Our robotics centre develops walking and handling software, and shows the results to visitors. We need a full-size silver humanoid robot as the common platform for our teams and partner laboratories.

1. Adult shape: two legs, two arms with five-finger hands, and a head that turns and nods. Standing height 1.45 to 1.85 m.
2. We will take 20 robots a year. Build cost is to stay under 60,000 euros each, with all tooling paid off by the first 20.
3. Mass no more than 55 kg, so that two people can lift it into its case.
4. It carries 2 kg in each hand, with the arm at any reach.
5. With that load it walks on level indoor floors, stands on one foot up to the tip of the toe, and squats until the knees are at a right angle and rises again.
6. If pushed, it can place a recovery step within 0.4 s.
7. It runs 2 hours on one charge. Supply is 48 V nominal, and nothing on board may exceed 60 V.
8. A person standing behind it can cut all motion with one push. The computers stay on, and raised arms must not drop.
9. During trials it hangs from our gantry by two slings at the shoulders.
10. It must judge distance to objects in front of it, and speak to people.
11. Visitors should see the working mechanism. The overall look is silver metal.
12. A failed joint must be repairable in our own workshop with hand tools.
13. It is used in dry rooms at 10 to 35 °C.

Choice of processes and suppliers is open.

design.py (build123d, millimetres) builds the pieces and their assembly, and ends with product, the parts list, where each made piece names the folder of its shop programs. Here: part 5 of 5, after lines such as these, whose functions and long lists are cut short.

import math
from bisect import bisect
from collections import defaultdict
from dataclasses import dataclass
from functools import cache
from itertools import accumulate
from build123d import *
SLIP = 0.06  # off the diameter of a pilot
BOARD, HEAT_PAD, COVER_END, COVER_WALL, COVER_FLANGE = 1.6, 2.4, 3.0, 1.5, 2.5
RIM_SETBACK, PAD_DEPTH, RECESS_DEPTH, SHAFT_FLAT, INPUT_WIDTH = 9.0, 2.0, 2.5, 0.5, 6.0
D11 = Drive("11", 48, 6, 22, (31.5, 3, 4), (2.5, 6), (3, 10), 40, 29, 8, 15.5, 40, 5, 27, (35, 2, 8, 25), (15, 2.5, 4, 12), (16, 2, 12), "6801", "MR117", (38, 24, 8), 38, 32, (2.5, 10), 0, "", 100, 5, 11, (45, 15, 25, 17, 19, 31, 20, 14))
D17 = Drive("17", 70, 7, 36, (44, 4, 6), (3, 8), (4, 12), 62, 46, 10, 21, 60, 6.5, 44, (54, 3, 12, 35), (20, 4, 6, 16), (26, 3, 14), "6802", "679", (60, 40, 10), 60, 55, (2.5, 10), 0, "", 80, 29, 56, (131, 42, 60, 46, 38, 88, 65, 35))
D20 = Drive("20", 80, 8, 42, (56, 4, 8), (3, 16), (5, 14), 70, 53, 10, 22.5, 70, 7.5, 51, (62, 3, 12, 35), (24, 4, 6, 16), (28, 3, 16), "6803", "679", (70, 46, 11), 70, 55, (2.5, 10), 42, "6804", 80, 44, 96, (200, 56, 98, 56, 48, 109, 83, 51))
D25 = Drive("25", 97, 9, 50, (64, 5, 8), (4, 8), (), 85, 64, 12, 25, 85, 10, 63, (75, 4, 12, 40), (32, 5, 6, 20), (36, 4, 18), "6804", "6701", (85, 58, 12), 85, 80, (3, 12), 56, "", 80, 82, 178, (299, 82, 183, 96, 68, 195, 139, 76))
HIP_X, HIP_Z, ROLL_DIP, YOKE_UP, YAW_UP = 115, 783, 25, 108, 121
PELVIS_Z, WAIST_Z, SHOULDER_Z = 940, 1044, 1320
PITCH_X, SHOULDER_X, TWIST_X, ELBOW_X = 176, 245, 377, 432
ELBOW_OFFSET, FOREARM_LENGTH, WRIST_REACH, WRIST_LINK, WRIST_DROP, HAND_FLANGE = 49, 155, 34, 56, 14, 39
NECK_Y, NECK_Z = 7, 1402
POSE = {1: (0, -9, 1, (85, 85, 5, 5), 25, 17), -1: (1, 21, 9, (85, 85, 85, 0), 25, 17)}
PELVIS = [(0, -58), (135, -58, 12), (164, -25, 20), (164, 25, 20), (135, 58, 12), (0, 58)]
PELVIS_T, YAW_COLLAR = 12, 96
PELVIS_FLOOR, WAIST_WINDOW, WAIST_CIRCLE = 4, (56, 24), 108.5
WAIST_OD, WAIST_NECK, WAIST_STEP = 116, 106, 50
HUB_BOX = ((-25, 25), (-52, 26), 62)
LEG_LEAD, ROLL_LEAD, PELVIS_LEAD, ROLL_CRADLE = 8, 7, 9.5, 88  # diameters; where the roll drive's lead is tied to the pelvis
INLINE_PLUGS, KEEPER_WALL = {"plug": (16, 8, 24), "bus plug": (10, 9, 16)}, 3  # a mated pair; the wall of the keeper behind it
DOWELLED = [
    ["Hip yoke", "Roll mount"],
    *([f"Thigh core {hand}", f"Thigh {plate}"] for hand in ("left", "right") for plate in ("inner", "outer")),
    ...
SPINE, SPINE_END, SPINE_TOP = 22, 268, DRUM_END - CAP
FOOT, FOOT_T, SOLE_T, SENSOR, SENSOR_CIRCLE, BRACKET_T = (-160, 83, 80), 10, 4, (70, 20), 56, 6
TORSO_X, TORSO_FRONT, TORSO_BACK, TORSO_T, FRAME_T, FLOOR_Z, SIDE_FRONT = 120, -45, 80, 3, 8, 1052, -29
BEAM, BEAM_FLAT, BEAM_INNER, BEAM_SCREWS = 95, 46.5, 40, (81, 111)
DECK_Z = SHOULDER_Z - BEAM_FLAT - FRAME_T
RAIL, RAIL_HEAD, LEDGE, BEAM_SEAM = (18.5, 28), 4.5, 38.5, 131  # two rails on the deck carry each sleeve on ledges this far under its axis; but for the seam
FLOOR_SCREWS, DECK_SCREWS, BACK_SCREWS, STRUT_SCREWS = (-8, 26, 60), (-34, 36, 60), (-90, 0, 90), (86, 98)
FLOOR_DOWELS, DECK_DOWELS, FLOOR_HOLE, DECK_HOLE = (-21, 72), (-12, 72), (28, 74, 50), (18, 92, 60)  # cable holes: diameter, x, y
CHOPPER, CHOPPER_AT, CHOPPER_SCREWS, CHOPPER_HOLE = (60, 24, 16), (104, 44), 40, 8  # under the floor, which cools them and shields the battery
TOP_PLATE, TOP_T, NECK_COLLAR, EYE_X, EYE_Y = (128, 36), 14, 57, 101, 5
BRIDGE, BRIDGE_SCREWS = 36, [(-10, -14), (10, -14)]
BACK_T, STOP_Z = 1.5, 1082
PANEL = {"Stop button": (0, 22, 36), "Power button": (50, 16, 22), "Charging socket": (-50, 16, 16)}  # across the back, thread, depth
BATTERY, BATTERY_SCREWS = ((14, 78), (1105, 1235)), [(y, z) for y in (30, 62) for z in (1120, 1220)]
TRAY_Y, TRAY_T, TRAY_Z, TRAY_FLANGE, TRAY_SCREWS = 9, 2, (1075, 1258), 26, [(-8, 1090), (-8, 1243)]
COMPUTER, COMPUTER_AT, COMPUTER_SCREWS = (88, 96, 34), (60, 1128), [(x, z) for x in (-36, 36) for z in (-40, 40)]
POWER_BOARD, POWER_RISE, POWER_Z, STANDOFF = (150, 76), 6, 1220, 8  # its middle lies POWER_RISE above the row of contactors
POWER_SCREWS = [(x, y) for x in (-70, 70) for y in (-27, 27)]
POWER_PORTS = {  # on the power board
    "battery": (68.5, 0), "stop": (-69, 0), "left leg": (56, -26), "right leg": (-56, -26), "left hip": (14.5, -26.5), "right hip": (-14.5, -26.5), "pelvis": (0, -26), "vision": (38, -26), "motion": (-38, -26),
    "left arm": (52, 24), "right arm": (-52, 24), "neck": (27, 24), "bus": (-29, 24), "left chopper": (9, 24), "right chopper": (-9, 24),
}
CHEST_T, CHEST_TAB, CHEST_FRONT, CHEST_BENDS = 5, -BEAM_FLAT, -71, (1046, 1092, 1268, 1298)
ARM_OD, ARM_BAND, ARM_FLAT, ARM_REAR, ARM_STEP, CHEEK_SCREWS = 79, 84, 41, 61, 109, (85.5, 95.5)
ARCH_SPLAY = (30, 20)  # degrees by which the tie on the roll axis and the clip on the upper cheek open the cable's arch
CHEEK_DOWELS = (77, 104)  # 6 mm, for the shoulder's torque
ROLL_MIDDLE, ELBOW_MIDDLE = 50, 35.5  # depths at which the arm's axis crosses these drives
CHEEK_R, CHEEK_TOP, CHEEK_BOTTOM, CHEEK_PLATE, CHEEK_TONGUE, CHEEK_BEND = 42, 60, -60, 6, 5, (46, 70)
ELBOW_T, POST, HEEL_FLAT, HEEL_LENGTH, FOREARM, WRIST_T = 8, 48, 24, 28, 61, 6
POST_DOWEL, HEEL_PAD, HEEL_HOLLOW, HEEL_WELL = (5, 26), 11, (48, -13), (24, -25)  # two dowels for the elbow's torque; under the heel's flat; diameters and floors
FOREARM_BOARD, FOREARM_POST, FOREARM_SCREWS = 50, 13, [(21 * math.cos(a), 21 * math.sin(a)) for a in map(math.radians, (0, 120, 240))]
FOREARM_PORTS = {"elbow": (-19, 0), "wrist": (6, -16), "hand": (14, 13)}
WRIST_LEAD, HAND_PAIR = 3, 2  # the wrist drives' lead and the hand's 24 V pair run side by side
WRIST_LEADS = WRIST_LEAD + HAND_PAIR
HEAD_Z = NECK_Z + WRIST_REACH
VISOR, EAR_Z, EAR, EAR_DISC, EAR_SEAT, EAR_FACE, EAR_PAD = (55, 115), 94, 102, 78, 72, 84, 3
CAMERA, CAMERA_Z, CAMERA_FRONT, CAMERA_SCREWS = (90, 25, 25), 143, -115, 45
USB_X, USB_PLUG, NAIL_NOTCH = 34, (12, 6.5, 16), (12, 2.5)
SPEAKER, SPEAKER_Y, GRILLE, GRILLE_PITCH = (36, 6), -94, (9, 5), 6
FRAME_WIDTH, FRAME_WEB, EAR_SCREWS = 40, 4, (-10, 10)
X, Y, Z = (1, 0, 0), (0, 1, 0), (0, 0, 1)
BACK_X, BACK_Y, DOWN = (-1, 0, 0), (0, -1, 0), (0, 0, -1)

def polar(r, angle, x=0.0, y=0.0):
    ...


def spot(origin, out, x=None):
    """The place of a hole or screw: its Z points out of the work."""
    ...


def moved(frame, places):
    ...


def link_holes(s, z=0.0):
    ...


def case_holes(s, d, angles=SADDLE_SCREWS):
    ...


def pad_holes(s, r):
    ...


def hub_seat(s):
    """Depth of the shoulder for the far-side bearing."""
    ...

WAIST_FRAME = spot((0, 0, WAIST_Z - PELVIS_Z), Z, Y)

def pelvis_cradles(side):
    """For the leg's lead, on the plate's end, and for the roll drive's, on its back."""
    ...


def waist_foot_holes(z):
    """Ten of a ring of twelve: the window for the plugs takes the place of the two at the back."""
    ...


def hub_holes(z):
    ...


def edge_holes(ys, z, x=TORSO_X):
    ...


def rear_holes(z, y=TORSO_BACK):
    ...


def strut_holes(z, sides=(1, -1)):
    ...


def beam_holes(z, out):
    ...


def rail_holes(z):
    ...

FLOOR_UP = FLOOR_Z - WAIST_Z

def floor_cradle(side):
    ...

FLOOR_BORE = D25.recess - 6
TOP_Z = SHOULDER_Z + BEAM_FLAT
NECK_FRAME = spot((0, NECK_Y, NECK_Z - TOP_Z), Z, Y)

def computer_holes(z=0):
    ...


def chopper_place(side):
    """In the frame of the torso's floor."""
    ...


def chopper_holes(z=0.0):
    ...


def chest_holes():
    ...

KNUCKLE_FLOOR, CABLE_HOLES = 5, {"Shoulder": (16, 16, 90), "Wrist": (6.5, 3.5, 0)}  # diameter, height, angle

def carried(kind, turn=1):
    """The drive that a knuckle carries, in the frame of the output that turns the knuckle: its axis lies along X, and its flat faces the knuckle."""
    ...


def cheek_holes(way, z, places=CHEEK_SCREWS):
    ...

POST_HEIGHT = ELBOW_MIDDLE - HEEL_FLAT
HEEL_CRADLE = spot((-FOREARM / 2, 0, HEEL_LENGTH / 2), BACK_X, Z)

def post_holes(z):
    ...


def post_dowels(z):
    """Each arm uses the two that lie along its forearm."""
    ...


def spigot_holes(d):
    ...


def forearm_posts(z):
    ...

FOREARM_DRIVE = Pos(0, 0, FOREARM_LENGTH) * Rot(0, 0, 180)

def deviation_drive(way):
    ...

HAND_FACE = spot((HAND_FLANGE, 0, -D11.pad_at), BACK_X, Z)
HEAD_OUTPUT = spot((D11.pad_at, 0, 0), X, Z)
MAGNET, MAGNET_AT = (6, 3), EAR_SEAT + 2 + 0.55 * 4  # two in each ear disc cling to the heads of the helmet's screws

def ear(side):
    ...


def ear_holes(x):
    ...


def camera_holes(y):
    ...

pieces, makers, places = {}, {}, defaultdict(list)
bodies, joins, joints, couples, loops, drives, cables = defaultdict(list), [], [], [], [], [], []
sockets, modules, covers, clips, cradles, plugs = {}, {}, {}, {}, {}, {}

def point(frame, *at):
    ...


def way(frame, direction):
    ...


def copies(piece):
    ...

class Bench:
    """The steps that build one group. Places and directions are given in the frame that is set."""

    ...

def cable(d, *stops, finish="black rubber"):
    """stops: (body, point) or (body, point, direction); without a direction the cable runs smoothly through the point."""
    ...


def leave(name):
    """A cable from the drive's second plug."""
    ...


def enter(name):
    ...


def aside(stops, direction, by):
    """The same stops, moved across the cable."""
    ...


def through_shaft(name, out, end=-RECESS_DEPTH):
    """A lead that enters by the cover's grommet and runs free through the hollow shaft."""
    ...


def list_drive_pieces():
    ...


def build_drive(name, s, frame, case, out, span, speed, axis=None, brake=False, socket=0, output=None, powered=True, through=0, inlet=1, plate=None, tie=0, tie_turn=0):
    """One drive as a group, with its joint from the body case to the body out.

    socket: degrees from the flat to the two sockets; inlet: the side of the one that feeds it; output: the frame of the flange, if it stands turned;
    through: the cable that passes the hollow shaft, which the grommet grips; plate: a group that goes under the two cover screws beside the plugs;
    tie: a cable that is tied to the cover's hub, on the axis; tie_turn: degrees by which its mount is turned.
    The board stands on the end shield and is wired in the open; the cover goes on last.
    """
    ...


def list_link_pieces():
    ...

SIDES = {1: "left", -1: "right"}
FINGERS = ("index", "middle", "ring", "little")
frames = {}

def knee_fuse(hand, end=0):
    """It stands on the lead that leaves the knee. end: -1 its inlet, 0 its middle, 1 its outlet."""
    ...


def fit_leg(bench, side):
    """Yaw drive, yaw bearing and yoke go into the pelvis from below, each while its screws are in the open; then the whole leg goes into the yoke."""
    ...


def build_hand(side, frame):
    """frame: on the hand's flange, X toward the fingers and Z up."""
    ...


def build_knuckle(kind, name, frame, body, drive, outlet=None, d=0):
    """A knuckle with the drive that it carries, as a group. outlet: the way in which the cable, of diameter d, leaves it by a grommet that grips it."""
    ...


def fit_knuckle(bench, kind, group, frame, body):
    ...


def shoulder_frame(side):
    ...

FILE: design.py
def build_forearm(side, heel):
    """heel: Z runs toward the hand, X points up."""
    hand, (_, inward, down) = SIDES[side], POSE[side][:3]
    forearm, wrist, link, palm = (f"{hand} {name}" for name in ("forearm", "wrist", "wrist link", "hand"))
    twist = frames[wrist] = heel * Pos(0, 0, FOREARM_LENGTH)
    pitch = twist * carried("Wrist", -1)
    pitched = frames[link] = pitch * Rot(0, 0, 180 + side * inward)
    deviation = pitched * deviation_drive(side)
    bracket = deviation * Rot(0, 0, side * (90 - down))
    b = Bench(forearm, heel)
    b.put("Forearm tube", forearm)
    b.fit(build_drive(f"{hand} forearm twist", D11, heel * FOREARM_DRIVE, forearm, wrist, (-150, 150), 4, way(heel, (0, 0, side)), through=WRIST_LEADS), Z, 90)
    b.sunk(2.5, (FOREARM - D11.bore) / 2, moved(FOREARM_DRIVE, case_holes(D11, FOREARM)), forearm)
    b.plug(f"{hand} forearm twist")
    end = Bench(f"{forearm} heel", heel)
    b.host = end.put("Forearm heel", forearm)
    end.cradle(forearm, forearm, HEEL_CRADLE, 4)
    end.posts(FOREARM_POST, forearm_posts(0), forearm)
    end.put("Forearm board", forearm, Z, 20, Pos(0, 0, HEEL_LENGTH - 2 + FOREARM_POST))
    end.cap(2, 5, forearm_posts(FOREARM_POST + BOARD), forearm)
    b.fit(end, DOWN, 30)
    b.sunk(2.5, 6.5, spigot_holes(FOREARM), forearm)
    drive = build_drive(f"{hand} wrist pitch", D11, pitch, wrist, link, (-60 - inward, 60 - inward), 4, (0, 0, -side), socket=90 * side, output=pitched, inlet=-side)
    fit_knuckle(b, "Wrist", build_knuckle("Wrist", wrist, twist, wrist, drive, Z, WRIST_LEADS), twist, wrist)
    b.frame = pitch
    b.cradle(wrist, wrist, case_holes(D11, D11.od - SLIP)[side], WRIST_LEADS, D11.rim[0], (D11.od - D11.bore) / 2 - 0.5)
    joint = Bench(link, pitched)
    joint.put("Wrist link", link)
    joint.fit(build_drive(f"{hand} wrist deviation", D11, deviation, link, palm, (-40 - down, 40 - down), 4, way(pitched, BACK_Y), socket=180, output=bracket), DOWN, 50)
    joint.sunk(3, WRIST_T + PAD_DEPTH + 6.2, moved(deviation_drive(1), pad_holes(D11, D11.od / 2 + WRIST_T)), link)
    for name, run, heading in (("inlet", -12.5, DOWN), ("outlet", 12.5, Z)):
        joint.cover_clip(f"{link} {name}", f"{hand} wrist deviation", (run, 0, 0), heading, WRIST_LEADS)
    b.frame = pitched
    b.fit(joint, Z, 70)
    b.cap(3, 5 + D11.flange, link_holes(D11, 5), link)
    end = Bench(palm, bracket)
    end.put("Hand bracket", palm)
    flange = frames[palm] = bracket * Pos(HAND_FLANGE, 0, -D11.pad_at) * Rot(-90 * side, 0, 0)
    end.step(build_hand(side, flange), X, 30)
    end.sunk(3, WRIST_T + 6.5, moved(HAND_FACE, link_holes(D11, WRIST_T)), palm)
    b.frame = bracket
    b.fit(end, Z, 90)
    b.sunk(3, WRIST_T + D11.flange + 0.5, link_holes(D11, WRIST_T), palm)
    b.plug(f"{hand} wrist pitch", f"{hand} wrist deviation")
    return b


def build_arm(side):
    hand, bent = SIDES[side], POSE[side][0]
    shoulder, upper, elbow, forearm = (f"{hand} {name}" for name in ("shoulder", "upper arm", "elbow", "forearm"))
    centre = Pos(side * SHOULDER_X, 0, SHOULDER_Z) * Rot(0, 0, 90 - 90 * side)
    twist, output = spot((side * TWIST_X, 0, SHOULDER_Z), (side, 0, 0), Z), centre * spot((0, 0, -ROLL_MIDDLE), DOWN, X)
    roll = build_drive(f"{hand} shoulder roll", D20, shoulder_frame(side) * carried("Shoulder"), shoulder, upper, (-90, 60), 4, (0, 0, side), True, 90 * side, output, inlet=-side, tie=5, tie_turn=side * ARCH_SPLAY[0])
    arm = build_knuckle("Shoulder", f"{hand} arm", shoulder_frame(side), shoulder, roll, Y, 5)
    arm.frame = centre
    joins.append([arm.bearing(D20.hub, upper, shoulder, Z, Pos(0, 0, hub_seat(D20) - ROLL_MIDDLE))[1], roll.cover, "glue"])
    cheeks = [arm.put("Shoulder cheek lower", upper, DOWN, 30)]
    arm.frame = output
    arm.cap(4, 5 + D20.flange, link_holes(D20, 5), upper)
    sleeve = Bench(upper, twist)
    tube = sleeve.put("Arm sleeve", upper)
    sleeve.fit(build_drive(f"{hand} upper arm twist", D17, twist, upper, elbow, (-150, 150), 4, BACK_X, socket=-90 * side, inlet=side), Z, 100)
    sleeve.sunk(3, (ARM_OD - D17.bore) / 2, case_holes(D17, ARM_OD), upper)
    arm.frame = centre
    arm.fit(sleeve, X, 80)
    arm.dowels(6, 10, cheek_holes(-1, ARM_FLAT + CHEEK_TONGUE, CHEEK_DOWELS), upper, tube)
    arm.sunk(4, CHEEK_TONGUE + ARM_FLAT - D17.od / 2, cheek_holes(-1, ARM_FLAT + CHEEK_TONGUE), upper)
    cheeks.append(arm.put("Shoulder cheek upper", upper, Z, 30))
    for cheek, name, z, up in zip(cheeks, ("outlet", "inlet"), (CHEEK_BOTTOM, CHEEK_TOP), (-1, 1)):
        d, heading = (5, 90 + ARCH_SPLAY[1]) if up > 0 else (4, -90)
        arm.clip(f"{upper} {name}", cheek, upper, spot((39, side * 22, z), (0, 0, up), (*polar(1, side * heading), 0)), d)
    arm.dowels(6, 10, cheek_holes(1, ARM_FLAT + CHEEK_TONGUE, CHEEK_DOWELS), upper, tube)
    arm.sunk(4, CHEEK_TONGUE + ARM_FLAT - D17.od / 2, cheek_holes(1, ARM_FLAT + CHEEK_TONGUE), upper)
    axis = Pos(side * ELBOW_X, 0, SHOULDER_Z) * Rot(0, 0, -side * bent)
    link = axis * Pos(0, 0, ELBOW_MIDDLE) * Rot(0, 0, side * 45 - 90)
    drive = build_drive(f"{hand} elbow", D17, twist * carried("Elbow"), elbow, forearm, (-90 - bent, 40 - bent), 4, (0, 0, -side), socket=-90 * side, output=link, inlet=side)
    fit_knuckle(arm, "Elbow", build_knuckle("Elbow", elbow, twist, elbow, drive), twist, elbow)
    arm.frame = Location()
    for name, x, heading in (("inlet", -21, Y), ("outlet", 21, BACK_Y)):
        arm.cover_clip(f"{elbow} {name}", f"{hand} elbow", (side * x, 8, 0), heading, 4)
    arm.frame = link
    arm.put("Elbow link", forearm, Z, 50)
    arm.sunk(4, ELBOW_T + D17.flange, link_holes(D17, ELBOW_T), forearm)
    heel = frames[forearm] = axis * spot((side * ELBOW_OFFSET, -ELBOW_OFFSET, 0), BACK_Y, Z)
    lower = build_forearm(side, heel)
    arm.fit(lower, DOWN, 90)
    arm.dowels(*POST_DOWEL, post_dowels(ELBOW_T)[side > 0 :: 2], forearm, lower.host)
    arm.sunk(5, ELBOW_T + POST_HEIGHT + HEEL_PAD, post_holes(ELBOW_T), forearm)
    arm.plug(f"{hand} shoulder roll", f"{hand} upper arm twist", f"{hand} elbow")
    return arm


def build_head():
    neck, centre = spot((0, NECK_Y, NECK_Z), Z, X), Pos(0, NECK_Y, HEAD_Z)
    nod = build_drive("neck pitch", D11, neck * carried("Wrist"), "neck", "head", (-25, 25), 3, X, socket=180, output=centre * HEAD_OUTPUT)
    head = build_knuckle("Wrist", "neck", neck, "neck", nod, BACK_X, 3)
    head.plug("neck pitch")
    head.frame = centre
    head.put("Head frame", "head", X, 30)
    head.cap(3, FRAME_WEB + D11.flange, moved(HEAD_OUTPUT, link_holes(D11, FRAME_WEB)), "head")
    face = Bench("face", centre)
    shell = face.put("Helmet front", "head")
    face.put("Visor", "head", BACK_Y, 130, join=(shell, "glue"))
    camera = face.put("Camera", "head", BACK_Y, 40)
    face.cap(3, 8, camera_holes(CAMERA_FRONT + CAMERA[2] + 3), "head")
    face.put("Camera plug", "head", Y, 30, Pos(USB_X, CAMERA_FRONT + CAMERA[2], CAMERA_Z), (camera, "press"))
    face.put("Speaker", "head", Y, 100, spot((0, SPEAKER_Y, 0), Y), (shell, "glue"))
    return neck, head, face


def build_beam():
    """The deck with the shoulder sleeves and their drives, the top plate and the neck's yaw drive."""
    b = Bench("shoulder beam")
    b.deck = b.put("Torso deck", "torso", at=Pos(0, 0, DECK_Z))
    b.put("Beam bridge", "torso", Z, 30, Pos(0, 0, SHOULDER_Z))
    b.cap(3, FRAME_T + 7, [spot((x, y, DECK_Z), DOWN) for x, y in BRIDGE_SCREWS], "torso")
    for side, hand in SIDES.items():
        sleeve = Bench(f"{hand} sleeve", spot((side * PITCH_X, 0, SHOULDER_Z), (side, 0, 0), Y))
        sleeve.put(f"Shoulder sleeve {hand}", "torso")
        sleeve.fit(build_drive(f"{hand} shoulder pitch", D20, sleeve.frame, "torso", f"{hand} shoulder", (-260, 80), 4, BACK_X, True, through=5, inlet=-side), Z, 120)
        sleeve.sunk(3, (BEAM - D20.bore) / 2, case_holes(D20, BEAM), "torso")
        sleeve.plug(f"{hand} shoulder pitch")
        b.fit(sleeve, Z, 40)
    b.cap(4, 16, rail_holes(DECK_Z + RAIL_HEAD), "torso")
    top = Bench("top", Pos(0, 0, TOP_Z))
    plate = top.put("Top plate", "torso")
    for name, x, d in (("camera", 28, 4), ("speaker", 16, 3)):
        top.clip(name, plate, "torso", spot((x, TOP_PLATE[1], TOP_T / 2), Y, Z), d)
    top.fit(build_drive("neck yaw", D11, top.frame * NECK_FRAME, "torso", "neck", (-60, 60), 3, output=spot((0, NECK_Y, NECK_Z), Z, X), through=3), Z, 90)
    top.sunk(2.5, (NECK_COLLAR - D11.bore) / 2, moved(NECK_FRAME, case_holes(D11, NECK_COLLAR)), "torso")
    top.plug("neck yaw")
    b.fit(top, Z, 60)
    b.cap(4, TOP_T - 4 + 6, beam_holes(TOP_Z + TOP_T - 4, 1), "torso")
    return b


def build_tray():
    b, facing = Bench("electronics"), Rot(90, 0, 0)
    tray = b.put("Tray", "torso")
    for at in [hole * Rot(180, 0, 0) for y, z in TRAY_SCREWS for hole in edge_holes([y], z, TORSO_X - TRAY_T)]:
        b.put("Clinch nut", "torso", way(at, Z), 5, at, (tray, "press"))
    board = Pos(0, TRAY_Y, POWER_Z) * facing
    for x, y in POWER_SCREWS:
        b.put("Standoff", "torso", Y, 12, board * Pos(x, y), (tray, "press"))
    b.put("Power board", "torso", BACK_Y, 20, board * Pos(0, 0, STANDOFF))
    b.cap(3, STANDOFF, [board * Pos(x, y, STANDOFF + BOARD) for x, y in POWER_SCREWS], "torso")
    for side, name in ((1, "Vision computer"), (-1, "Motion computer")):
        at = Pos(side * COMPUTER_AT[0], TRAY_Y - TRAY_T, COMPUTER_AT[1]) * facing
        b.put(name, "torso", BACK_Y, 40, at)
        b.button(3, TRAY_T + 5, moved(at, computer_holes(-TRAY_T)), "torso")
    return b


# ---------------------------------------------------------------- cables
PORT_Y, COMPUTER_Y, COMPUTER_TOP = TRAY_Y - STANDOFF - BOARD - 4, TRAY_Y - TRAY_T - 10, COMPUTER_AT[1] + COMPUTER[1] / 2
HUB_Z = PELVIS_Z - PELVIS_T


def port(name, direction=BACK_Y):
    x, z = POWER_PORTS[name]
    return "torso", (x, PORT_Y, POWER_Z + z), direction


def along(body, *points, side=1, frame=Location()):
    """Stops on one body; the right side mirrors X."""
    return [(body, point(frame, side * x, y, z)) for x, y, z in points]

def wire_torso():
    head, neck = Pos(0, NECK_Y, HEAD_Z), Pos(0, NECK_Y, NECK_Z)
    for way_up, colour in ((1, "red"), (-1, "black")):
        (x, _), z = POWER_PORTS["battery"], POWER_Z + 5.5 * way_up
        cable(6, ("torso", (x + 37, BATTERY[0][0], z), BACK_Y), ("torso", (x + 37, -26, z), BACK_Y), ("torso", (x + 18.5, -44.5, z), BACK_X), ("torso", (x, -26, z), Y), ("torso", (x, PORT_Y, z), Y), finish=f"{colour} rubber")
    for side, hand in SIDES.items():
        down = along("torso", (27, -35, 1245), (83, -54, 1234), (110, -42, 1170), (111, -26, 1083), (110, -3, 1071), (105, 34, 1074), side=side)
        cable(5, port(f"{hand} chopper"), *down, *[("torso", (side * CHOPPER_AT[0], CHOPPER_AT[1], z), DOWN) for z in (FLOOR_Z + FRAME_T, FLOOR_Z)], finish="red plastic")
    low = COMPUTER_AT[1] - COMPUTER[1] / 2
    cable(4, ("torso", (28, -18, low), DOWN), ("torso", (15, -18, low - 13), BACK_X), ("torso", (-15, -18, low - 13), BACK_X), ("torso", (-28, -18, low), Z), finish="blue plastic")
    cable(3, port("stop"), *along("torso", (-66, -24, 1216), (-48, -38, 1200), (-12, -34, 1150), (-9, -14, 1090), (-9, 4, 1068), (-5, 24, 1072)), ("torso", (0, TORSO_BACK + BACK_T - 36, STOP_Z), Y))
    for side, name in ((1, "vision"), (-1, "motion")):
        cable(3, port(name), *along("torso", (42, -15, 1198), (53, -19, 1200), (66, -10, 1189), side=side), ("torso", (side * 70, COMPUTER_Y, COMPUTER_TOP), DOWN), finish="red plastic")
    cable(4, port("bus"), *along("torso", (-34, -26, 1240), (-59, -33, 1226), (-90, -12, 1200)), ("torso", (-92, COMPUTER_Y, COMPUTER_TOP), DOWN), finish="white plastic")
    shaft = [("torso", (0, 0, FLOOR_Z + FRAME_T + 2), DOWN), ("pelvis", (0, 0, HUB_Z), DOWN)]
    cable(PELVIS_LEAD, port("pelvis"), *along("torso", (0, -35, 1170), (0, -28, 1124)), *shaft)
    cable(5, ("pelvis", (0, HUB_BOX[1][1], HUB_Z - 14), Y), *along("pelvis", (0, 73, 911), (-6, 89, 932), (-9, 79, 948)), enter("waist"))
    cable(3, port("neck"), *along("torso", (27, -15, 1253), (29, -13, 1267), (23, 10, 1285), (1, 43, 1303), (-5, 49, 1321)), enter("neck yaw"))
    cable(3, leave("neck yaw"), *along("torso", (6, 45, 1324), (4, 38, 1306), (1, 16, 1304)), *through_shaft("neck yaw", "neck", -5), *[("neck", point(neck, -x, 0, CABLE_HOLES["Wrist"][1]), BACK_X) for x in (9, 32)], *along("neck", (-48, 6, 20), (-51, 20, 60), (-40, 12, 75), frame=neck), enter("neck pitch"))
    for name, d in (("Power button", 3), ("Charging socket", 4)):
        x, _, depth = PANEL[name]
        cable(d, ("torso", (x, TORSO_BACK + BACK_T - depth, STOP_Z), BACK_Y), ("torso", (x, 38, BATTERY[1][0]), Z))
    speaker = [(1.5, 86 - 2 * k, "speaker", 0.75 - 1.5 * k, [(-2 * k, -34, 44), (2 - 2 * k, -70, 4), (2 - 4 * k, SPEAKER_Y + SPEAKER[1], 0)]) for k in (0, 1)]
    for d, x, clip, aside, end in ((4, 92, "camera", 0, [(30, -26, 84), (34, -44, 133), (USB_X, CAMERA_FRONT + CAMERA[2] + USB_PLUG[2] + 10, CAMERA_Z), (USB_X, CAMERA_FRONT + CAMERA[2] + USB_PLUG[2], CAMERA_Z)]), *speaker):
        _, (u, v, w), _ = clips[clip]
        rising = along("torso", (x + 2, -2, 1218), (x, 14, 1242), (x - 34, 52, 1258), (x - 60, 62, 1300), (x - 65, 52, 1340))
        cable(d, ("torso", (x, COMPUTER_Y, COMPUTER_TOP), Z), *rising, ("torso", (u + aside, v, w), Z), *along("head", (x - 72, 62, -22), (x - 88, 66, 24), (x - 84, 24, 60), *end, frame=head))


def wire_leg(side, bench):
    hand = SIDES[side]
    yoke, cross, thigh, shank, foot = (f"{hand} {link}" for link in ("hip yoke", "hip cross", "thigh", "shank", "foot"))

    def on(body, *points):
        return along(body, *points, side=side)

    def inline(name, at, heading, body="pelvis"):
        """Puts a pair of plugs with its keeper into the lead, and gives the stops at its ends."""
        locked = Bench(f"{hand} inline {name}", spot(at, heading, Vector(Y).cross(Vector(heading))))
        locked.put(f"{name.capitalize()} keeper", body, Y, 15, join=(locked.put(f"Inline {name}", body), "press"))
        bench.fit(locked, (side, 0, 0), 40)
        return [(body, point(locked.frame, 0, 0, end * INLINE_PLUGS[name][2] / 2), heading) for end in (-1, 1)]

    # Each leg's lead is tied to torso, pelvis, yoke and cross, so that each loop takes up one joint and none pulls at a plug. The waist's loop hangs out further
    # on the right. The last loop lies behind the roll drive's face, where the thigh never comes, and the lead plate holds the rest inside the thigh's hollow.
    supply, bus = (((196, 42, 972), (0.5, -0.75, -0.4)), ((228, 72, 882), (-0.6, 0.2, -0.75))) if side > 0 else (((-152, -84, 914), (0.7, 0, 0.7)), ((-212, -54, 870), (0.75, -0.6, 0.25)))
    if side > 0:
        waist = [*on("pelvis", (142, 120, 999), (168, 88, 992)), *inline("plug", *supply), *on("pelvis", (231, -20, 952), (203, -40, 936))]
        yaw = [*on("pelvis", (188, 36, 933), (232, 57, 920)), *inline("bus plug", *bus, yoke), *on(yoke, (185, 62, 843))]
    else:
        waist = [*on("pelvis", (151, 106, 989), (206, 46, 965), (256, 20, 896), (252, -16, 864)), *inline("bus plug", *bus), *inline("plug", *supply), *on("pelvis", (139, -77, 953), (159, -60, 966), (177, -38, 951))]
        yaw = [*on("pelvis", (185, 63, 949)), *on(yoke, (197, 81, 925), (190, 61, 871))]
    roll = [*on(yoke, (182, 124, 803), (188, 164, 799), (174, 199, 781)), *on(cross, (148, 199, 755), (132, 164, 740), (137, 123, 740))]
    down = [*on("torso", (59, -38, 1170), (66, -51, 1120), (72, -41, 1082)), *cradles[f"{hand} torso"], *on("torso", (73, 52, 1059), (79, 73, 1025), (102, 114, 1011))]
    cable(LEG_LEAD, port(f"{hand} leg"), *down, *waist, *cradles[f"{hand} pelvis leg"], *yaw, *cradles[yoke], *roll, *cradles[f"{hand} hip inlet"], *on(cross, (142, 52, 723)), enter(f"{hand} hip pitch"))
    hub = [("pelvis", (side * 14, HUB_BOX[1][1], HUB_Z - drop), Y) for drop in (14, 34)]
    arch = on("pelvis", (66, 26, 974), (72, -20, 992), (66, -58, 1000), (58, -79, 976), (68, -62, 950)) if side < 0 else on("pelvis", (59, 64, 944))
    arch += [clips[f"{hand} pelvis"], *on("pelvis", (146, side * 52, 956), (180, side * 30, 986))]
    cable(5, hub[0], *on("pelvis", (30, 58, 923), *[(52, 65, 946)] * (side < 0)), *arch, enter(f"{hand} hip yaw"))
    bow = [*on("pelvis", (136, 67, 945), (165, 96, 959)), *on(yoke, (160, 134, 949), (140, 152, 912))]  # the slack for the hip's yaw
    curl = on(yoke, (161, 172, 844), (196, 172, 839), (219, 155, 865), (198, 138, 888)) if side > 0 else on(yoke, (150, 181, 839), (174, 201, 808), (201, 189, 806), (204, 166, 822))
    cable(ROLL_LEAD, hub[1], *on("pelvis", (38, 56, 909)), *cradles[f"{hand} pelvis roll"], *bow, clips[f"{hand} hip roll"], *curl, enter(f"{hand} hip roll"))
    coil = on(thigh, (148, 25, 693), (172, 4, 670), (166, -13, 644), (117, -29, 637), (88, -6, 631), (99, 23, 620), (142, 26, 622), (173, 6, 612))  # the slack for the hip's stroke
    cable(LEG_LEAD, leave(f"{hand} hip pitch"), *cradles[f"{hand} hip outlet"], *coil, clips[thigh], *on(thigh, (165, -9, 541)), enter(f"{hand} knee"))
    # The shank's lead leaves by the slot in the thigh's spine, and hangs outside the cheek, where the shank cannot reach it.
    slot = (thigh, (side * (HIP_X + 67), SPINE, HIP_Z - 232), Y)
    outside = [*on(thigh, (185, 52, 533), (199, 87, 485)), *on(shank, (208, 96, 427), (198, 46, 362))]
    cable(5, leave(f"{hand} knee"), (thigh, knee_fuse(hand, -1), Z))
    cable(5, (thigh, knee_fuse(hand, 1), Z), *on(thigh, (149, 6, 538), (167, 3, 547)), slot, *outside, clips[shank], *on(shank, (130, 42, 332), (99, 64, 292)), enter(f"{hand} upper crank"))
    cable(5, leave(f"{hand} upper crank"), *on(shank, (84, 66, 262), (116, 74, 232), (146, 66, 202)), enter(f"{hand} lower crank"))
    sensor = (foot, [side * HIP_X, SENSOR[0] / 2, clips[foot][1][2]], BACK_Y)
    cable(5, leave(f"{hand} lower crank"), *on(shank, (148, 64, 176), (126, 70, 146)), *on(foot, (116, 96, 96), (115, 84, 40)), clips[foot], sensor)


def wire_arm(side):
    hand = SIDES[side]
    shoulder, upper, elbow, forearm, wrist, link, palm = (f"{hand} {name}" for name in ("shoulder", "upper arm", "elbow", "forearm", "wrist", "wrist link", "hand"))

    def on(body, *points):
        return along(body, *points, side=side)

    def around(body, *points):
        """In the frame of a link: along it, outward and up."""
        frame = frames[body]
        return [(body, point(frame, *{forearm: (up, -side * out, run), wrist: (up, -side * out, run), link: (run, -side * out, -up), palm: (run, side * out, up)}[body])) for run, out, up in points]

    def on_board(name, heading):
        return forearm, point(frames[forearm], *FOREARM_PORTS[name], HEEL_LENGTH + FOREARM_POST + 6), way(frames[forearm], heading)

    cable(5, port(f"{hand} arm"), *on("torso", (64, -23, 1240), (90, -16, 1238), (98, 13, 1243), (99, 36, 1252), (90, 62, 1274), (89, 63, 1300)), enter(f"{hand} shoulder pitch"))
    back = on("torso", (76, 61, 1328), (47, 60, 1326), (33, 36, 1322), (44, 8, 1320))
    out = [(shoulder, (side * (PITCH_X + CABLE_HOLES["Shoulder"][1]), y, SHOULDER_Z), Y) for y in (19, 47)]
    cable(5, leave(f"{hand} shoulder pitch"), *back, *through_shaft(f"{hand} shoulder pitch", shoulder, -1), *out, *on(shoulder, (205, 68, 1336), (227, 65, 1354)), enter(f"{hand} shoulder roll"), finish="#5a1420 plastic")
    arch = [*on(shoulder, (243, 63, 1372), (242, 54, 1393), (251, 26, 1391)), clips[f"{hand} shoulder roll"], *on(upper, (238, -30, 1391), (258, -50, 1401), (285, -39, 1401), (292, -9, 1391))]
    cable(5, leave(f"{hand} shoulder roll"), *arch, clips[f"{upper} inlet"], *on(upper, (294, 74, 1357)), enter(f"{hand} upper arm twist"), finish="white plastic")
    under = [*on(upper, (301, -17, 1248), (339, 15, 1249)), *on(elbow, (357, 15, 1254), (392, -21, 1256))]  # the slack for the twist
    cable(4, leave(f"{hand} upper arm twist"), *on(upper, (297, 72, 1283)), clips[f"{upper} outlet"], *under, clips[f"{elbow} inlet"], *on(elbow, (399, 48, 1263), (414, 56, 1271)), enter(f"{hand} elbow"))
    bend = [*on(elbow, (450, 56, 1272), (467, 46, 1263)), clips[f"{elbow} outlet"], *on(elbow, (461, -12, 1250)), *around(forearm, (-34, 2, -71), (-26, 12, -46))]
    cable(4, leave(f"{hand} elbow"), *bend, *cradles[forearm], *around(forearm, (67, 0, -51), (74, 0, -29)), on_board("elbow", DOWN))
    cable(WRIST_LEAD, on_board("wrist", Z), *around(forearm, (61, 12 * side, -6), (61, 9 * side, -31), (76, 7 * side, -40)), enter(f"{hand} forearm twist"))

    def wrist_way(by):
        """The stops that the wrist's lead and the hand's pair share: shaft and knuckle; cradle; the two clips on the deviation drive."""
        outlet = [(*stop, Z) for stop in around(wrist, *[(CABLE_HOLES["Wrist"][1], 0, up) for up in (9, 32)])]
        across, ahead = way(frames[wrist], (0, -side, 0)), way(frames[link], X)
        return aside(through_shaft(f"{hand} forearm twist", wrist, -5) + outlet, across, by), aside(cradles[wrist], way(frames[wrist], (0, *polar(1, 90 + 30 * side))), by), *aside([clips[f"{link} inlet"]], ahead, -by), *aside([clips[f"{link} outlet"]], ahead, by)

    shaft, cradle, inlet, outlet = wrist_way(HAND_PAIR / 2)
    turn = around(forearm, (75, -5 * side, -35), (58, -8 * side, -25), (58, -3 * side, -9))
    cable(WRIST_LEAD, leave(f"{hand} forearm twist"), *turn, *shaft, *around(wrist, (6, 17, 50), (11, 44, 48), (24, 42, 37)), enter(f"{hand} wrist pitch"))
    cable(WRIST_LEAD, leave(f"{hand} wrist pitch"), *around(wrist, (35, 37, 23)), *cradle, *around(wrist, (31, 36, -45)), *around(link, (20, 44, -13), (37, 45, 0)), inlet, *around(link, (51, 63, 44), (53, 53, 58)), enter(f"{hand} wrist deviation"))
    gland = [(palm, point(frames[palm], 7, 0, -26), way(frames[palm], Z))]
    cable(WRIST_LEAD, leave(f"{hand} wrist deviation"), *around(link, (68, 43, 60), (78, 55, 50)), outlet, *around(link, (77, 38, -10)), *around(palm, (0, 20, -40)), *aside(gland, way(frames[palm], X), HAND_PAIR / 2))
    shaft, cradle, inlet, outlet = wrist_way(-WRIST_LEAD / 2)
    pitch = [*around(wrist, (-3, 10, 42), (4, 31, 22)), *cradle, *around(wrist, (26, 34, -50)), *around(link, (20, 43, -19), (42, 42, -4))]
    deviation = [inlet, *around(link, (56, 45, 30)), outlet, *around(link, (69, 42, -16)), *around(palm, (-7, 16, -43)), *aside(gland, way(frames[palm], X), -WRIST_LEAD / 2)]
    cable(HAND_PAIR, on_board("hand", Z), *around(forearm, (60, -7 * side, 8)), *shaft, *pitch, *deviation)


def show():

    def both(**angles):
        return {f"{hand} {joint.replace('_', ' ')}": angle for hand in SIDES.values() for joint, angle in angles.items()}

    def leg(hand, hip, knee, roll=0, yaw=0):
        return {f"{hand} {joint}": angle for joint, angle in (("hip pitch", hip), ("knee", knee), ("ankle pitch", hip - knee), ("hip roll", roll), ("ankle roll", -roll), ("hip yaw", yaw))}

    def grip(bend):
        fingers = {f"{hand} {name} finger": bend - drawn for side, hand in SIDES.items() for name, drawn in zip(FINGERS, POSE[side][3])}
        return fingers | {f"{hand} thumb": bend / 4 - POSE[side][5] for side, hand in SIDES.items()}

    def stride(lifted, standing):
        return leg(lifted, 45, 70, 4, 6) | leg(standing, 0, 0) | {f"{lifted} shoulder pitch": -112, f"{standing} shoulder pitch": -66}

    def wrists(inward):
        return {f"{hand} wrist pitch": inward - POSE[side][1] for side, hand in SIDES.items()}

    legs, drawn = leg("left", 0, 0) | leg("right", 0, 0), {drive["joint"]: 0 for drive in drives}
    moves = [
        (both(shoulder_pitch=-90, upper_arm_twist=90, forearm_twist=85, shoulder_roll=-30) | wrists(0) | grip(35), 0.8),
        (stride("left", "right") | both(shoulder_roll=-72) | {"waist": 10}, 0.9),
        (stride("right", "left") | {"waist": -10}, 0.9),
        (legs | both(shoulder_pitch=-45, shoulder_roll=-82, elbow=-45, wrist_deviation=12) | wrists(-15) | grip(5) | {"waist": 0, "neck pitch": 16}, 0.9),
        (both(thumb_swing=20) | wrists(10) | grip(50), 0.5),
        (both(shoulder_pitch=-15, forearm_twist=10, elbow=-60, wrist_deviation=0) | {"waist": 40, "neck yaw": 35, "neck pitch": 0}, 1.1),
        (both(thumb_swing=0) | grip(5), 0.4),
        (both(shoulder_pitch=0, shoulder_roll=-10, upper_arm_twist=20, forearm_twist=0, elbow=-30) | {"waist": 0, "neck yaw": 0}, 1.0),
        (drawn, 0.5),
    ]
    return [(drawn := drawn | move, seconds) for move, seconds in moves]


def build_robot():
    list_drive_pieces()
    list_link_pieces()
    pelvis = Pos(0, 0, PELVIS_Z)
    b = Bench("robot", pelvis)
    plate = b.put("Pelvis plate", "pelvis")
    b.put("Waist housing", "pelvis", Z, 30)
    b.cap(4, 16, waist_foot_holes(4.5 - PELVIS_T), "pelvis")
    for side, hand in SIDES.items():
        b.clip(f"{hand} pelvis", plate, "pelvis", spot((side * 96, side * (PELVIS[-1][1] - 7), 0), Z, (side, 0, 0)), 5)
        for name, at, d in zip(("leg", "roll"), pelvis_cradles(side), (LEG_LEAD, ROLL_LEAD)):
            b.cradle(f"{hand} pelvis {name}", "pelvis", at, d)
    for side in SIDES:
        fit_leg(b, side)
    b.frame = pelvis
    b.put("Pelvis hub", "pelvis", DOWN, 30, Pos(0, 0, -PELVIS_T))
    b.sunk(4, PELVIS_FLOOR + 7, hub_holes(PELVIS_FLOOR - PELVIS_T), "pelvis")
    b.fit(build_drive("waist", D25, pelvis * WAIST_FRAME, "pelvis", "torso", (-60, 60), 4, brake=True, through=PELVIS_LEAD), Z, 120)
    b.sunk(4, (WAIST_NECK - D25.bore) / 2, moved(WAIST_FRAME, case_holes(D25, WAIST_NECK)), "pelvis")
    b.plug("waist")

    b.frame = Location()
    floor = Bench("torso floor", Pos(0, 0, WAIST_Z))
    plate = floor.put("Torso floor", "torso")
    floor.grommet(plate, "torso", Pos(0, 0, FLOOR_UP + FRAME_T), FLOOR_BORE, PELVIS_LEAD, 2, 1.5)
    for side, hand in SIDES.items():
        floor.cradle(f"{hand} torso", "torso", floor_cradle(side), LEG_LEAD)
        floor.grommet(plate, "torso", chopper_place(side) * spot((0, 0, -FRAME_T), DOWN), CHOPPER_HOLE, CHOPPER_HOLE - 2, FRAME_T)
        floor.put("Brake chopper", "torso", DOWN, 20, chopper_place(side))
        floor.button(3, FRAME_T + 6, moved(chopper_place(side), chopper_holes(-FRAME_T)), "torso")
        floor.put("Chest strut", "torso", DOWN, 20, Pos(0, SIDE_FRONT + 5, FLOOR_UP) * Rot(0, 0, 90 - 90 * side))
    floor.cap(4, FRAME_T + 8, strut_holes(FLOOR_UP + FRAME_T), "torso")
    b.fit(floor, Z, 60)
    b.cap(5, 6 + D25.flange, link_holes(D25, WAIST_Z + 6), "torso")
    outside = TORSO_X + TORSO_T
    for x, away in ((TORSO_X, X), (-outside, BACK_X)):
        b.put("Torso side", "torso", away, 20, spot((x, 0, FLOOR_Z), X, Y))
    b.dowels(4, 12, edge_holes(FLOOR_DOWELS, FLOOR_Z + FRAME_T / 2, outside), "torso", plate)
    b.button(4, TORSO_T + 7, edge_holes(FLOOR_SCREWS, FLOOR_Z + FRAME_T / 2, outside), "torso")
    b.fit(build_tray(), BACK_Y, 80)
    b.button(3, 8, [hole for y, z in TRAY_SCREWS for hole in edge_holes([y], z, outside)], "torso")
    b.put("Battery", "torso", Y, 90, Pos(0, 0, BATTERY[1][0]))
    b.button(4, TORSO_T + 7, [hole for y, z in BATTERY_SCREWS for hole in edge_holes([y], z, outside)], "torso")
    beam = build_beam()
    b.fit(beam, Z, 60)
    b.dowels(4, 12, edge_holes(DECK_DOWELS, DECK_Z + FRAME_T / 2, outside), "torso", beam.deck)
    b.button(4, TORSO_T + 7, edge_holes(DECK_SCREWS, DECK_Z + FRAME_T / 2, outside), "torso")
    back = Bench("back")
    back.put("Torso back", "torso", at=spot((0, TORSO_BACK, FLOOR_Z), Y, BACK_X))
    for name, (x, d, _) in PANEL.items():
        back.put(name, "torso", Y, 50, spot((x, TORSO_BACK + BACK_T, STOP_Z), Y))
        back.put(f"Ring nut {d}", "torso", BACK_Y, 50, spot((x, TORSO_BACK, STOP_Z), Y))
    b.fit(back, Y, 60)
    b.button(3, BACK_T + 5, rear_holes(FLOOR_Z + FRAME_T / 2, TORSO_BACK + BACK_T) + rear_holes(DECK_Z + FRAME_T / 2, TORSO_BACK + BACK_T), "torso")

    for side, hand in SIDES.items():
        fit_knuckle(b, "Shoulder", build_arm(side), shoulder_frame(side), f"{hand} shoulder")
    neck, head, face = build_head()
    fit_knuckle(b, "Wrist", head, neck, "neck")
    b.frame = Location()
    for side in SIDES:
        b.put("Lifting eye", "torso", Z, 20, Pos(side * EYE_X, EYE_Y, TOP_Z + TOP_T))
    b.frame = Pos(0, NECK_Y, HEAD_Z)
    b.fit(face, BACK_Y, 130)
    b.put("Helmet back", "head", Y, 130)
    for side in SIDES:
        b.put("Ear bezel", "head", (side, 0, 0), 20, ear(side))
        screws = b.button(4, EAR_PAD + 2 + 7, [hole for hole in ear_holes(EAR_SEAT + 2) if hole.position.X * side > 0], "head")
        lid = Bench(f"{SIDES[side]} ear", b.frame * ear(side))
        shell = lid.put("Ear disc", "head")
        for y, screw in zip(EAR_SCREWS, screws):
            joins.append([lid.put("Magnet", "head", DOWN, 10, Pos(y, 0, MAGNET_AT), (shell, "glue")), screw, "magnet"])
        b.fit(lid, (side, 0, 0), 20)
    b.frame = Location()
    b.put("Chest plate", "torso", BACK_Y, 60)
    for holes, depth in zip(chest_holes(), (BEAM_FLAT - D20.od / 2, 7)):
        b.button(4, CHEST_T + depth, holes, "torso")
    wire_torso()
    for side in SIDES:
        wire_leg(side, b)
        wire_arm(side)
    return b.steps


if __name__ == "__main__":
    order = build_robot()
    assembly = Compound(children=[
        *copies("Bearing 6801 outer"),  # Bearing 6801 outer
        *copies("Bearing 6801 inner"),  # Bearing 6801 inner
        *copies("Bearing 6802 outer"),  # Bearing 6802 outer
        *copies("Bearing 6802 inner"),  # Bearing 6802 inner
        *copies("Bearing 6803 outer"),  # Bearing 6803 outer
        *copies("Bearing 6803 inner"),  # Bearing 6803 inner
        *copies("Bearing 6804 outer"),  # Bearing 6804 outer
        *copies("Bearing 6804 inner"),  # Bearing 6804 inner
        *copies("Bearing 6805 outer"),  # Bearing 6805 outer
        *copies("Bearing 6805 inner"),  # Bearing 6805 inner
        *copies("Bearing MR117 outer"),  # Bearing MR117 outer
        *copies("Bearing MR117 inner"),  # Bearing MR117 inner
        *copies("Bearing 679 outer"),  # Bearing 679 outer
        *copies("Bearing 679 inner"),  # Bearing 679 inner
        *copies("Bearing 6701 outer"),  # Bearing 6701 outer
        *copies("Bearing 6701 inner"),  # Bearing 6701 inner
        *copies("Housing 11"),  # Housing 11
        *copies("Rotor shaft 11"),  # Rotor shaft 11
        *copies("End shield 11"),  # End shield 11
        *copies("Drive cover 11"),  # Drive cover 11
        *copies("Output flange 11"),  # Output flange 11
        *copies("Output tube 11"),  # Output tube 11
        *copies("Stator 11"),  # Stator 11
        *copies("Rotor 11"),  # Rotor 11
        *copies("Circular spline 11"),  # Circular spline 11
        *copies("Flexspline 11"),  # Flexspline 11
        *copies("Reducer case 11"),  # Reducer case 11
        *copies("Wave generator 11"),  # Wave generator 11
        *copies("Output bearing 11 outer"),  # Output bearing 11 outer
        *copies("Output bearing 11 inner"),  # Output bearing 11 inner
        *copies("Shaft seal 11"),  # Shaft seal 11
        *copies("Tube seal 11"),  # Tube seal 11
        *copies("Motor encoder ring 11"),  # Motor encoder ring 11
        *copies("Output encoder ring 11"),  # Output encoder ring 11
        *copies("Encoder reader 32"),  # Encoder reader 32
        *copies("Housing 17"),  # Housing 17
        *copies("Rotor shaft 17"),  # Rotor shaft 17
        *copies("End shield 17"),  # End shield 17
        *copies("Drive cover 17"),  # Drive cover 17
        *copies("Output flange 17"),  # Output flange 17
        *copies("Output tube 17"),  # Output tube 17
        *copies("Stator 17"),  # Stator 17
        *copies("Rotor 17"),  # Rotor 17
        *copies("Circular spline 17"),  # Circular spline 17
        *copies("Flexspline 17"),  # Flexspline 17
        *copies("Reducer case 17"),  # Reducer case 17
        *copies("Wave generator 17"),  # Wave generator 17
        *copies("Output bearing 17 outer"),  # Output bearing 17 outer
        *copies("Output bearing 17 inner"),  # Output bearing 17 inner
        *copies("Shaft seal 17"),  # Shaft seal 17
        *copies("Tube seal 17"),  # Tube seal 17
        *copies("Motor encoder ring 17"),  # Motor encoder ring 17
        *copies("Output encoder ring 17"),  # Output encoder ring 17
        *copies("Encoder reader 55"),  # Encoder reader 55
        *copies("Housing 20"),  # Housing 20
        *copies("Rotor shaft 20"),  # Rotor shaft 20
        *copies("End shield 20"),  # End shield 20
        *copies("Drive cover 20"),  # Drive cover 20
        *copies("Output flange 20"),  # Output flange 20
        *copies("Output tube 20"),  # Output tube 20
        *copies("Stator 20"),  # Stator 20
        *copies("Rotor 20"),  # Rotor 20
        *copies("Circular spline 20"),  # Circular spline 20
        *copies("Flexspline 20"),  # Flexspline 20
        *copies("Reducer case 20"),  # Reducer case 20
        *copies("Wave generator 20"),  # Wave generator 20
        *copies("Output bearing 20 outer"),  # Output bearing 20 outer
        *copies("Output bearing 20 inner"),  # Output bearing 20 inner
        *copies("Shaft seal 20"),  # Shaft seal 20
        *copies("Tube seal 20"),  # Tube seal 20
        *copies("Motor encoder ring 20"),  # Motor encoder ring 20
        *copies("Output encoder ring 20"),  # Output encoder ring 20
        *copies("Brake magnet 20"),  # Brake magnet 20
        *copies("Brake disc 20"),  # Brake disc 20
        *copies("Housing 25"),  # Housing 25
        *copies("Rotor shaft 25"),  # Rotor shaft 25
        *copies("End shield 25"),  # End shield 25
        *copies("Drive cover 25"),  # Drive cover 25
        *copies("Output flange 25"),  # Output flange 25
        *copies("Output tube 25"),  # Output tube 25
        *copies("Stator 25"),  # Stator 25
        *copies("Rotor 25"),  # Rotor 25
        *copies("Circular spline 25"),  # Circular spline 25
        *copies("Flexspline 25"),  # Flexspline 25
        *copies("Reducer case 25"),  # Reducer case 25
        *copies("Wave generator 25"),  # Wave generator 25
        *copies("Output bearing 25 outer"),  # Output bearing 25 outer
        *copies("Output bearing 25 inner"),  # Output bearing 25 inner
        *copies("Shaft seal 25"),  # Shaft seal 25
        *copies("Tube seal 25"),  # Tube seal 25
        *copies("Motor encoder ring 25"),  # Motor encoder ring 25
        *copies("Output encoder ring 25"),  # Output encoder ring 25
        *copies("Encoder reader 80"),  # Encoder reader 80
        *copies("Brake magnet 25"),  # Brake magnet 25
        *copies("Brake disc 25"),  # Brake disc 25
        *copies("Housing 115"),  # Housing 115
        *copies("Rotor shaft 115"),  # Rotor shaft 115
        *copies("End shield 115"),  # End shield 115
        *copies("Drive cover 115"),  # Drive cover 115
        *copies("Output flange 115"),  # Output flange 115
        *copies("Output tube 115"),  # Output tube 115
        *copies("Stator 115"),  # Stator 115
        *copies("Rotor 115"),  # Rotor 115
        *copies("Ring gear"),  # Ring gear
        *copies("Planet carrier"),  # Planet carrier
        *copies("Planet wheel"),  # Planet wheel
        *copies("Sun gear"),  # Sun gear
        *copies("Output bearing 115 outer"),  # Output bearing 115 outer
        *copies("Output bearing 115 inner"),  # Output bearing 115 inner
        *copies("Shaft seal 115"),  # Shaft seal 115
        *copies("Tube seal 115"),  # Tube seal 115
        *copies("Motor encoder ring 115"),  # Motor encoder ring 115
        *copies("Output encoder ring 115"),  # Output encoder ring 115
        *copies("Driver board 32"),  # Driver board 32
        *copies("Heat pad 32"),  # Heat pad 32
        *copies("Heat pad 55"),  # Heat pad 55
        *copies("Driver board 55"),  # Driver board 55
        *copies("Heat pad 80"),  # Heat pad 80
        *copies("Driver board 80"),  # Driver board 80
        *copies("Heavy socket"),  # Heavy socket
        *copies("Heavy plug"),  # Heavy plug
        *copies("Large socket"),  # Large socket
        *copies("Large plug"),  # Large plug
        *copies("Small socket"),  # Small socket
        *copies("Small plug"),  # Small plug
        *copies("Pelvis plate"),  # Pelvis plate
        *copies("Hip yoke"),  # Hip yoke
        *copies("Roll mount"),  # Roll mount
        *copies("Hip cross"),  # Hip cross
        *copies("Hip pivot"),  # Hip pivot
        *copies("Thigh inner"),  # Thigh inner
        *copies("Thigh outer"),  # Thigh outer
        *copies("Shank frame"),  # Shank frame
        *copies("Crank"),  # Crank
        *copies("Foot bracket"),  # Foot bracket
        *copies("Foot plate"),  # Foot plate
        *copies("Waist housing"),  # Waist housing
        *copies("Roll cowl"),  # Roll cowl
        *copies("Drum cap"),  # Drum cap
        *copies("Torso floor"),  # Torso floor
        *copies("Chest strut"),  # Chest strut
        *copies("Torso deck"),  # Torso deck
        *copies("Beam bridge"),  # Beam bridge
        *copies("Top plate"),  # Top plate
        *copies("Arm sleeve"),  # Arm sleeve
        *copies("Elbow link"),  # Elbow link
        *copies("Forearm heel"),  # Forearm heel
        *copies("Forearm tube"),  # Forearm tube
        *copies("Wrist link"),  # Wrist link
        *copies("Hand bracket"),  # Hand bracket
        *copies("Head frame"),  # Head frame
        *copies("Torso side"),  # Torso side
        *copies("Torso back"),  # Torso back
        *copies("Tray"),  # Tray
        *copies("Hip lead plate"),  # Hip lead plate
        *copies("Thigh core left"),  # Thigh core left
        *copies("Shoulder sleeve left"),  # Shoulder sleeve left
        *copies("Shank cheek outer"),  # Shank cheek outer
        *copies("Shoulder cheek upper"),  # Shoulder cheek upper
        *copies("Thigh core right"),  # Thigh core right
        *copies("Shoulder sleeve right"),  # Shoulder sleeve right
        *copies("Shank cheek inner"),  # Shank cheek inner
        *copies("Shoulder cheek lower"),  # Shoulder cheek lower
        *copies("Yaw spacer"),  # Yaw spacer
        *copies("Yaw presser"),  # Yaw presser
        *copies("Yaw shim"),  # Yaw shim
        *copies("Shoulder knuckle"),  # Shoulder knuckle
        *copies("Elbow knuckle"),  # Elbow knuckle
        *copies("Wrist knuckle"),  # Wrist knuckle
        *copies("Long ankle rod"),  # Long ankle rod
        *copies("Short ankle rod"),  # Short ankle rod
        *copies("Roll pin"),  # Roll pin
        *copies("Ankle cross"),  # Ankle cross
        *copies("Sole"),  # Sole
        *copies("Power board"),  # Power board
        *copies("Forearm board"),  # Forearm board
        *copies("Chest plate"),  # Chest plate
        *copies("Yaw cap"),  # Yaw cap
        *copies("Ear bezel"),  # Ear bezel
        *copies("Plug keeper"),  # Plug keeper
        *copies("Bus plug keeper"),  # Bus plug keeper
        *copies("Visor"),  # Visor
        *copies("Helmet front"),  # Helmet front
        *copies("Helmet back"),  # Helmet back
        *copies("Ear disc"),  # Ear disc
        *copies("Shoulder screw 20"),  # Shoulder screw 20
        *copies("Shoulder screw 30"),  # Shoulder screw 30
        *copies("Shoulder screw 50"),  # Shoulder screw 50
        *copies("Rod end"),  # Rod end
        *copies("Rod ball"),  # Rod ball
        *copies("Lock nut"),  # Lock nut
        *copies("Pin nut"),  # Pin nut
        *copies("Washer"),  # Washer
        *copies("Yaw bearing outer"),  # Yaw bearing outer
        *copies("Yaw bearing inner"),  # Yaw bearing inner
        *copies("Clinch nut"),  # Clinch nut
        *copies("Dowel"),  # Dowel
        *copies("Magnet"),  # Magnet
        *copies("Standoff"),  # Standoff
        *copies("Bush"),  # Bush
        *copies("Lifting eye"),  # Lifting eye
        *copies("Force sensor"),  # Force sensor
        *copies("Pelvis hub"),  # Pelvis hub
        *copies("Battery"),  # Battery
        *copies("Motion computer"),  # Motion computer
        *copies("Vision computer"),  # Vision computer
        *copies("Stop button"),  # Stop button
        *copies("Ring nut 22"),  # Ring nut 22
        *copies("Power button"),  # Power button
        *copies("Ring nut 16"),  # Ring nut 16
        *copies("Charging socket"),  # Charging socket
        *copies("Inline plug"),  # Inline plug
        *copies("Inline bus plug"),  # Inline bus plug
        *copies("Inline fuse"),  # Inline fuse
        *copies("Brake chopper"),  # Brake chopper
        *copies("Camera plug"),  # Camera plug
        *copies("Camera"),  # Camera
        *copies("Speaker"),  # Speaker
        *copies("Palm left"),  # Palm left
        *copies("Palm pad left"),  # Palm pad left
        *copies("Palm right"),  # Palm right
        *copies("Palm pad right"),  # Palm pad right
        *copies("Phalanx"),  # Phalanx
        *copies("Finger pad"),  # Finger pad
        *copies("End phalanx"),  # End phalanx
        *copies("Fingertip"),  # Fingertip
        *copies("Finger coupler"),  # Finger coupler
        *copies("Thumb base"),  # Thumb base
        *copies("Cap screw M4x16"),  # Cap screw M4x16
        *copies("Cable clip 5"),  # Cable clip 5
        *copies("Cable cradle 8 M3"),  # Cable cradle 8 M3
        *copies("Sunk screw M3x8"),  # Sunk screw M3x8
        *copies("Cable cradle 7 M3"),  # Cable cradle 7 M3
        *copies("Cable sleeve 3.2 x 2.2 x 3"),  # Cable sleeve 3.2 x 2.2 x 3
        *copies("Cap screw M3x35"),  # Cap screw M3x35
        *copies("Spring pin 3x16"),  # Spring pin 3x16
        *copies("Sunk screw M4x16"),  # Sunk screw M4x16
        *copies("Board post 19"),  # Board post 19
        *copies("Cap screw M2x5"),  # Cap screw M2x5
        *copies("Blanking plug 12.5 x 1.5"),  # Blanking plug 12.5 x 1.5
        *copies("Cap screw M2.5x10"),  # Cap screw M2.5x10
        *copies("Sunk screw M3x12"),  # Sunk screw M3x12
        *copies("Sunk screw M3x10"),  # Sunk screw M3x10
        *copies("Cap screw M4x25"),  # Cap screw M4x25
        *copies("Cap screw M4x40"),  # Cap screw M4x40
        *copies("Spring pin 4x18"),  # Spring pin 4x18
        *copies("Dowel 4x18"),  # Dowel 4x18
        *copies("Sunk screw M5x20"),  # Sunk screw M5x20
        *copies("Blanking plug 16.5 x 1.5"),  # Blanking plug 16.5 x 1.5
        *copies("Cap screw M3x12"),  # Cap screw M3x12
        *copies("Cap screw M5x12"),  # Cap screw M5x12
        *copies("Sunk screw M6x16"),  # Sunk screw M6x16
        *copies("Board post 15"),  # Board post 15
        *copies("Cap screw M2.5x12"),  # Cap screw M2.5x12
        *copies("Sunk screw M4x10"),  # Sunk screw M4x10
        *copies("Sunk screw M4x12"),  # Sunk screw M4x12
        *copies("Cable clip 7"),  # Cable clip 7
        *copies("Sunk screw M3x6"),  # Sunk screw M3x6
        *copies("Cap screw M5x10"),  # Cap screw M5x10
        *copies("Cable clip 8"),  # Cable clip 8
        *copies("Spring pin 3x14"),  # Spring pin 3x14
        *copies("Board post 13"),  # Board post 13
        *copies("Sunk screw M4x14"),  # Sunk screw M4x14
        *copies("Cap screw M4x12"),  # Cap screw M4x12
        *copies("Dowel 8x18"),  # Dowel 8x18
        *copies("Sunk screw M6x18"),  # Sunk screw M6x18
        *copies("Cap screw M5x25"),  # Cap screw M5x25
        *copies("Sunk screw M6x25"),  # Sunk screw M6x25
        *copies("Cable sleeve 11 x 10.2 x 6"),  # Cable sleeve 11 x 10.2 x 6
        *copies("Grommet 16.5 x 9.5 x 2"),  # Grommet 16.5 x 9.5 x 2
        *copies("Grommet 44 x 9.5 x 2"),  # Grommet 44 x 9.5 x 2
        *copies("Cable sleeve 8 x 6 x 8"),  # Cable sleeve 8 x 6 x 8
        *copies("Button screw M3x14"),  # Button screw M3x14
        *copies("Cap screw M5x14"),  # Cap screw M5x14
        *copies("Dowel 4x12"),  # Dowel 4x12
        *copies("Button screw M4x10"),  # Button screw M4x10
        *copies("Button screw M3x6"),  # Button screw M3x6
        *copies("Button screw M3x8"),  # Button screw M3x8
        *copies("Cap screw M3x14"),  # Cap screw M3x14
        *copies("Cable sleeve 8 x 7.2 x 6"),  # Cable sleeve 8 x 7.2 x 6
        *copies("Grommet 12.5 x 5 x 8"),  # Grommet 12.5 x 5 x 8
        *copies("Cable clip 4"),  # Cable clip 4
        *copies("Cable clip 3"),  # Cable clip 3
        *copies("Cable sleeve 2.2 x 1.2 x 3"),  # Cable sleeve 2.2 x 1.2 x 3
        *copies("Cap screw M2x25"),  # Cap screw M2x25
        *copies("Cable sleeve 6 x 5.2 x 6"),  # Cable sleeve 6 x 5.2 x 6
        *copies("Spring pin 2x12"),  # Spring pin 2x12
        *copies("Sunk screw M2.5x12"),  # Sunk screw M2.5x12
        *copies("Grommet 9.5 x 3 x 2"),  # Grommet 9.5 x 3 x 2
        *copies("Sunk screw M2.5x8"),  # Sunk screw M2.5x8
        *copies("Push mount"),  # Push mount
        *copies("Cable sleeve 16 x 5 x 9"),  # Cable sleeve 16 x 5 x 9
        *copies("Dowel 6x10"),  # Dowel 6x10
        *copies("Grommet 9.5 x 5 x 2"),  # Grommet 9.5 x 5 x 2
        *copies("Sunk screw M2.5x10"),  # Sunk screw M2.5x10
        *copies("Cable cradle 4 M3"),  # Cable cradle 4 M3
        *copies("Sunk screw M2.5x6"),  # Sunk screw M2.5x6
        *copies("Sunk screw M2.5x5"),  # Sunk screw M2.5x5
        *copies("Blanking plug 9.5 x 1.5"),  # Blanking plug 9.5 x 1.5
        *copies("Cable sleeve 6.5 x 5 x 8"),  # Cable sleeve 6.5 x 5 x 8
        *copies("Cap screw M3x10"),  # Cap screw M3x10
        *copies("Cable cradle 5 M2.5"),  # Cable cradle 5 M2.5
        *copies("Sunk screw M3x14"),  # Sunk screw M3x14
        *copies("Dowel 5x26"),  # Dowel 5x26
        *copies("Sunk screw M5x30"),  # Sunk screw M5x30
        *copies("Cable sleeve 6.5 x 3 x 8"),  # Cable sleeve 6.5 x 3 x 8
        *copies("Cap screw M3x8"),  # Cap screw M3x8
        *copies("Button screw M4x12"),  # Button screw M4x12
    ])
    product = {
        "name": "Full-size electric humanoid",
        "yearly": 20,
        "pieces": {name: pieces[name] for name in places},
        "bodies": bodies,
        "joins": joins,
        "joints": joints,
        "loops": loops,
        "couples": couples,
        "tolerances": {"together": DOWELLED},  # each pair is screwed up, reamed through both pieces for its dowels, and marked as a pair
        "drives": drives,
        "tools": [{"on": f"Palm {hand}-1", "at": point(frames[f"{hand} hand"], 100, -side * 40, 0), "payload_kg": 2} for side, hand in SIDES.items()],
        "balances": True,

        # Supply: the battery gives 48 V (54.6 V when full), 60 A to the power board by two 10 mm2 leads, an XT90 plug and the main fuse. The power button switches it
        # through its protection circuit, which also takes the charging socket (54.6 V, 5 A) and guards against overcharge, overload and deep discharge.
        #   Control rail, 48 V 3 A: motion computer (35 W) and vision computer (60 W), each with its own fuse, fan and converter; an Ethernet lead joins them.
        #     The vision computer feeds the depth camera (USB, 5 V 0.7 A) and the speaker (3 W) by leads up the back of the neck.
        #   Two drive rails, 48 V 50 A at most, each behind a contactor. One loop, through a 2 A fuse, the stop button and both choppers' thermal switches, feeds
        #     coils and precharge: opening it cuts every drive and closes the brakes. A rail charges through an 18 ohm PTC, and its contactor closes 0.15 s after
        #     it has come within 6 V, if the motion computer's relay allows it. That computer reads the loop and both rails by its bus lead, and so finds a welded contact.
        #     Braking current goes back into the battery; when that is full or cut off, each rail's own chopper burns it and holds the rail under 58 V.
        #     Each branch has its own fuse, and its cable carries the supply and its own CAN FD pair from the motion computer's bus lead, in PTFE cores.
        #     Every drive has two sockets, in and out; a fuse stands wherever plugs and cores get smaller.
        #     Chopper, 15 A fuse, 2 x 1.5 mm2 and the thermal switch's pair (5 mm): under the torso's floor, which shields the battery from it.
        #     Leg, 30 A fuse, 2 x 4 mm2 (8 mm), 30 A plugs: inline plugs for supply and bus, each in its keeper, hip pitch, knee.
        #       Then a 15 A inline fuse, 2 x 1.5 mm2 (5 mm), 15 A plugs: both ankle drives, force sensor.
        #     Hips, a 40 A fuse on each rail, 4 x 4 mm2 (9.5 mm) through the waist's hollow shaft: inertial unit and terminal box. From each side's feed:
        #       hip roll (20 A rated, 42 A peak), 30 A fuse, 2 x 2.5 mm2 (7 mm), 30 A plug; hip yaw (11 A), 15 A fuse, 2 x 1.5 mm2 (5 mm), 15 A plug;
        #       from the right one also the waist, 15 A fuse, 2 x 1.5 mm2 (5 mm).
        #     Arm, 10 A fuse, 2 x 1 mm2 (5 and 4 mm), 15 A plugs: shoulder pitch and roll, twist, elbow, forearm board.
        #       Then its 5 A fuse, 2 x 0.5 mm2 (3 mm), 5.5 A plugs: three wrist drives (3 A together).
        #       Its converter gives the hand 24 V 2 A by a pair of its own (2 mm), which runs unbroken to the palm. The lead from the last drive to the palm
        #       has only the CAN pair: the supply's two places in its plug are empty.
        #     Neck, 3 A fuse, 2 x 0.5 mm2 (3 mm): yaw and pitch.
        # The leads through waist, shoulder pitch, forearm twist and neck yaw are loose cores, laid at mid-range, which twist over their whole length; one plug of
        # each goes on after threading. All other joints are crossed by slack loops; on legs and arms these are tied down between joint and plug.
        # Every motor has its own driver board under the drive's cover, reached by three red phase wires. In the phases, 80 mm boards give 30 A (60 A for a second),
        # 55 mm boards 15 A (30 A), 32 mm boards 6 A; a plug carries only the supply's current.
        # The board takes both angles from its encoder reader, and switches the brake (48 V 4 W, blue wires) of the waist and of shoulder pitch and roll. Each hand has its own driver for six servos.
        # The second plug of a chain's last drive holds the bus's resistor. A cable with several cores is drawn as one, and the plugs at the power board,
        # the forearm boards, the computers, the battery and the hands are not drawn
        "cables": cables,
        "order": order,
        "spec": {
            "grams": 55000,
            "size": [None, None, 1630],
            "volts": 48,
            "run_hours": 2,
        },
        "show": [{"move": move, "seconds": seconds} for move, seconds in show()],
    }
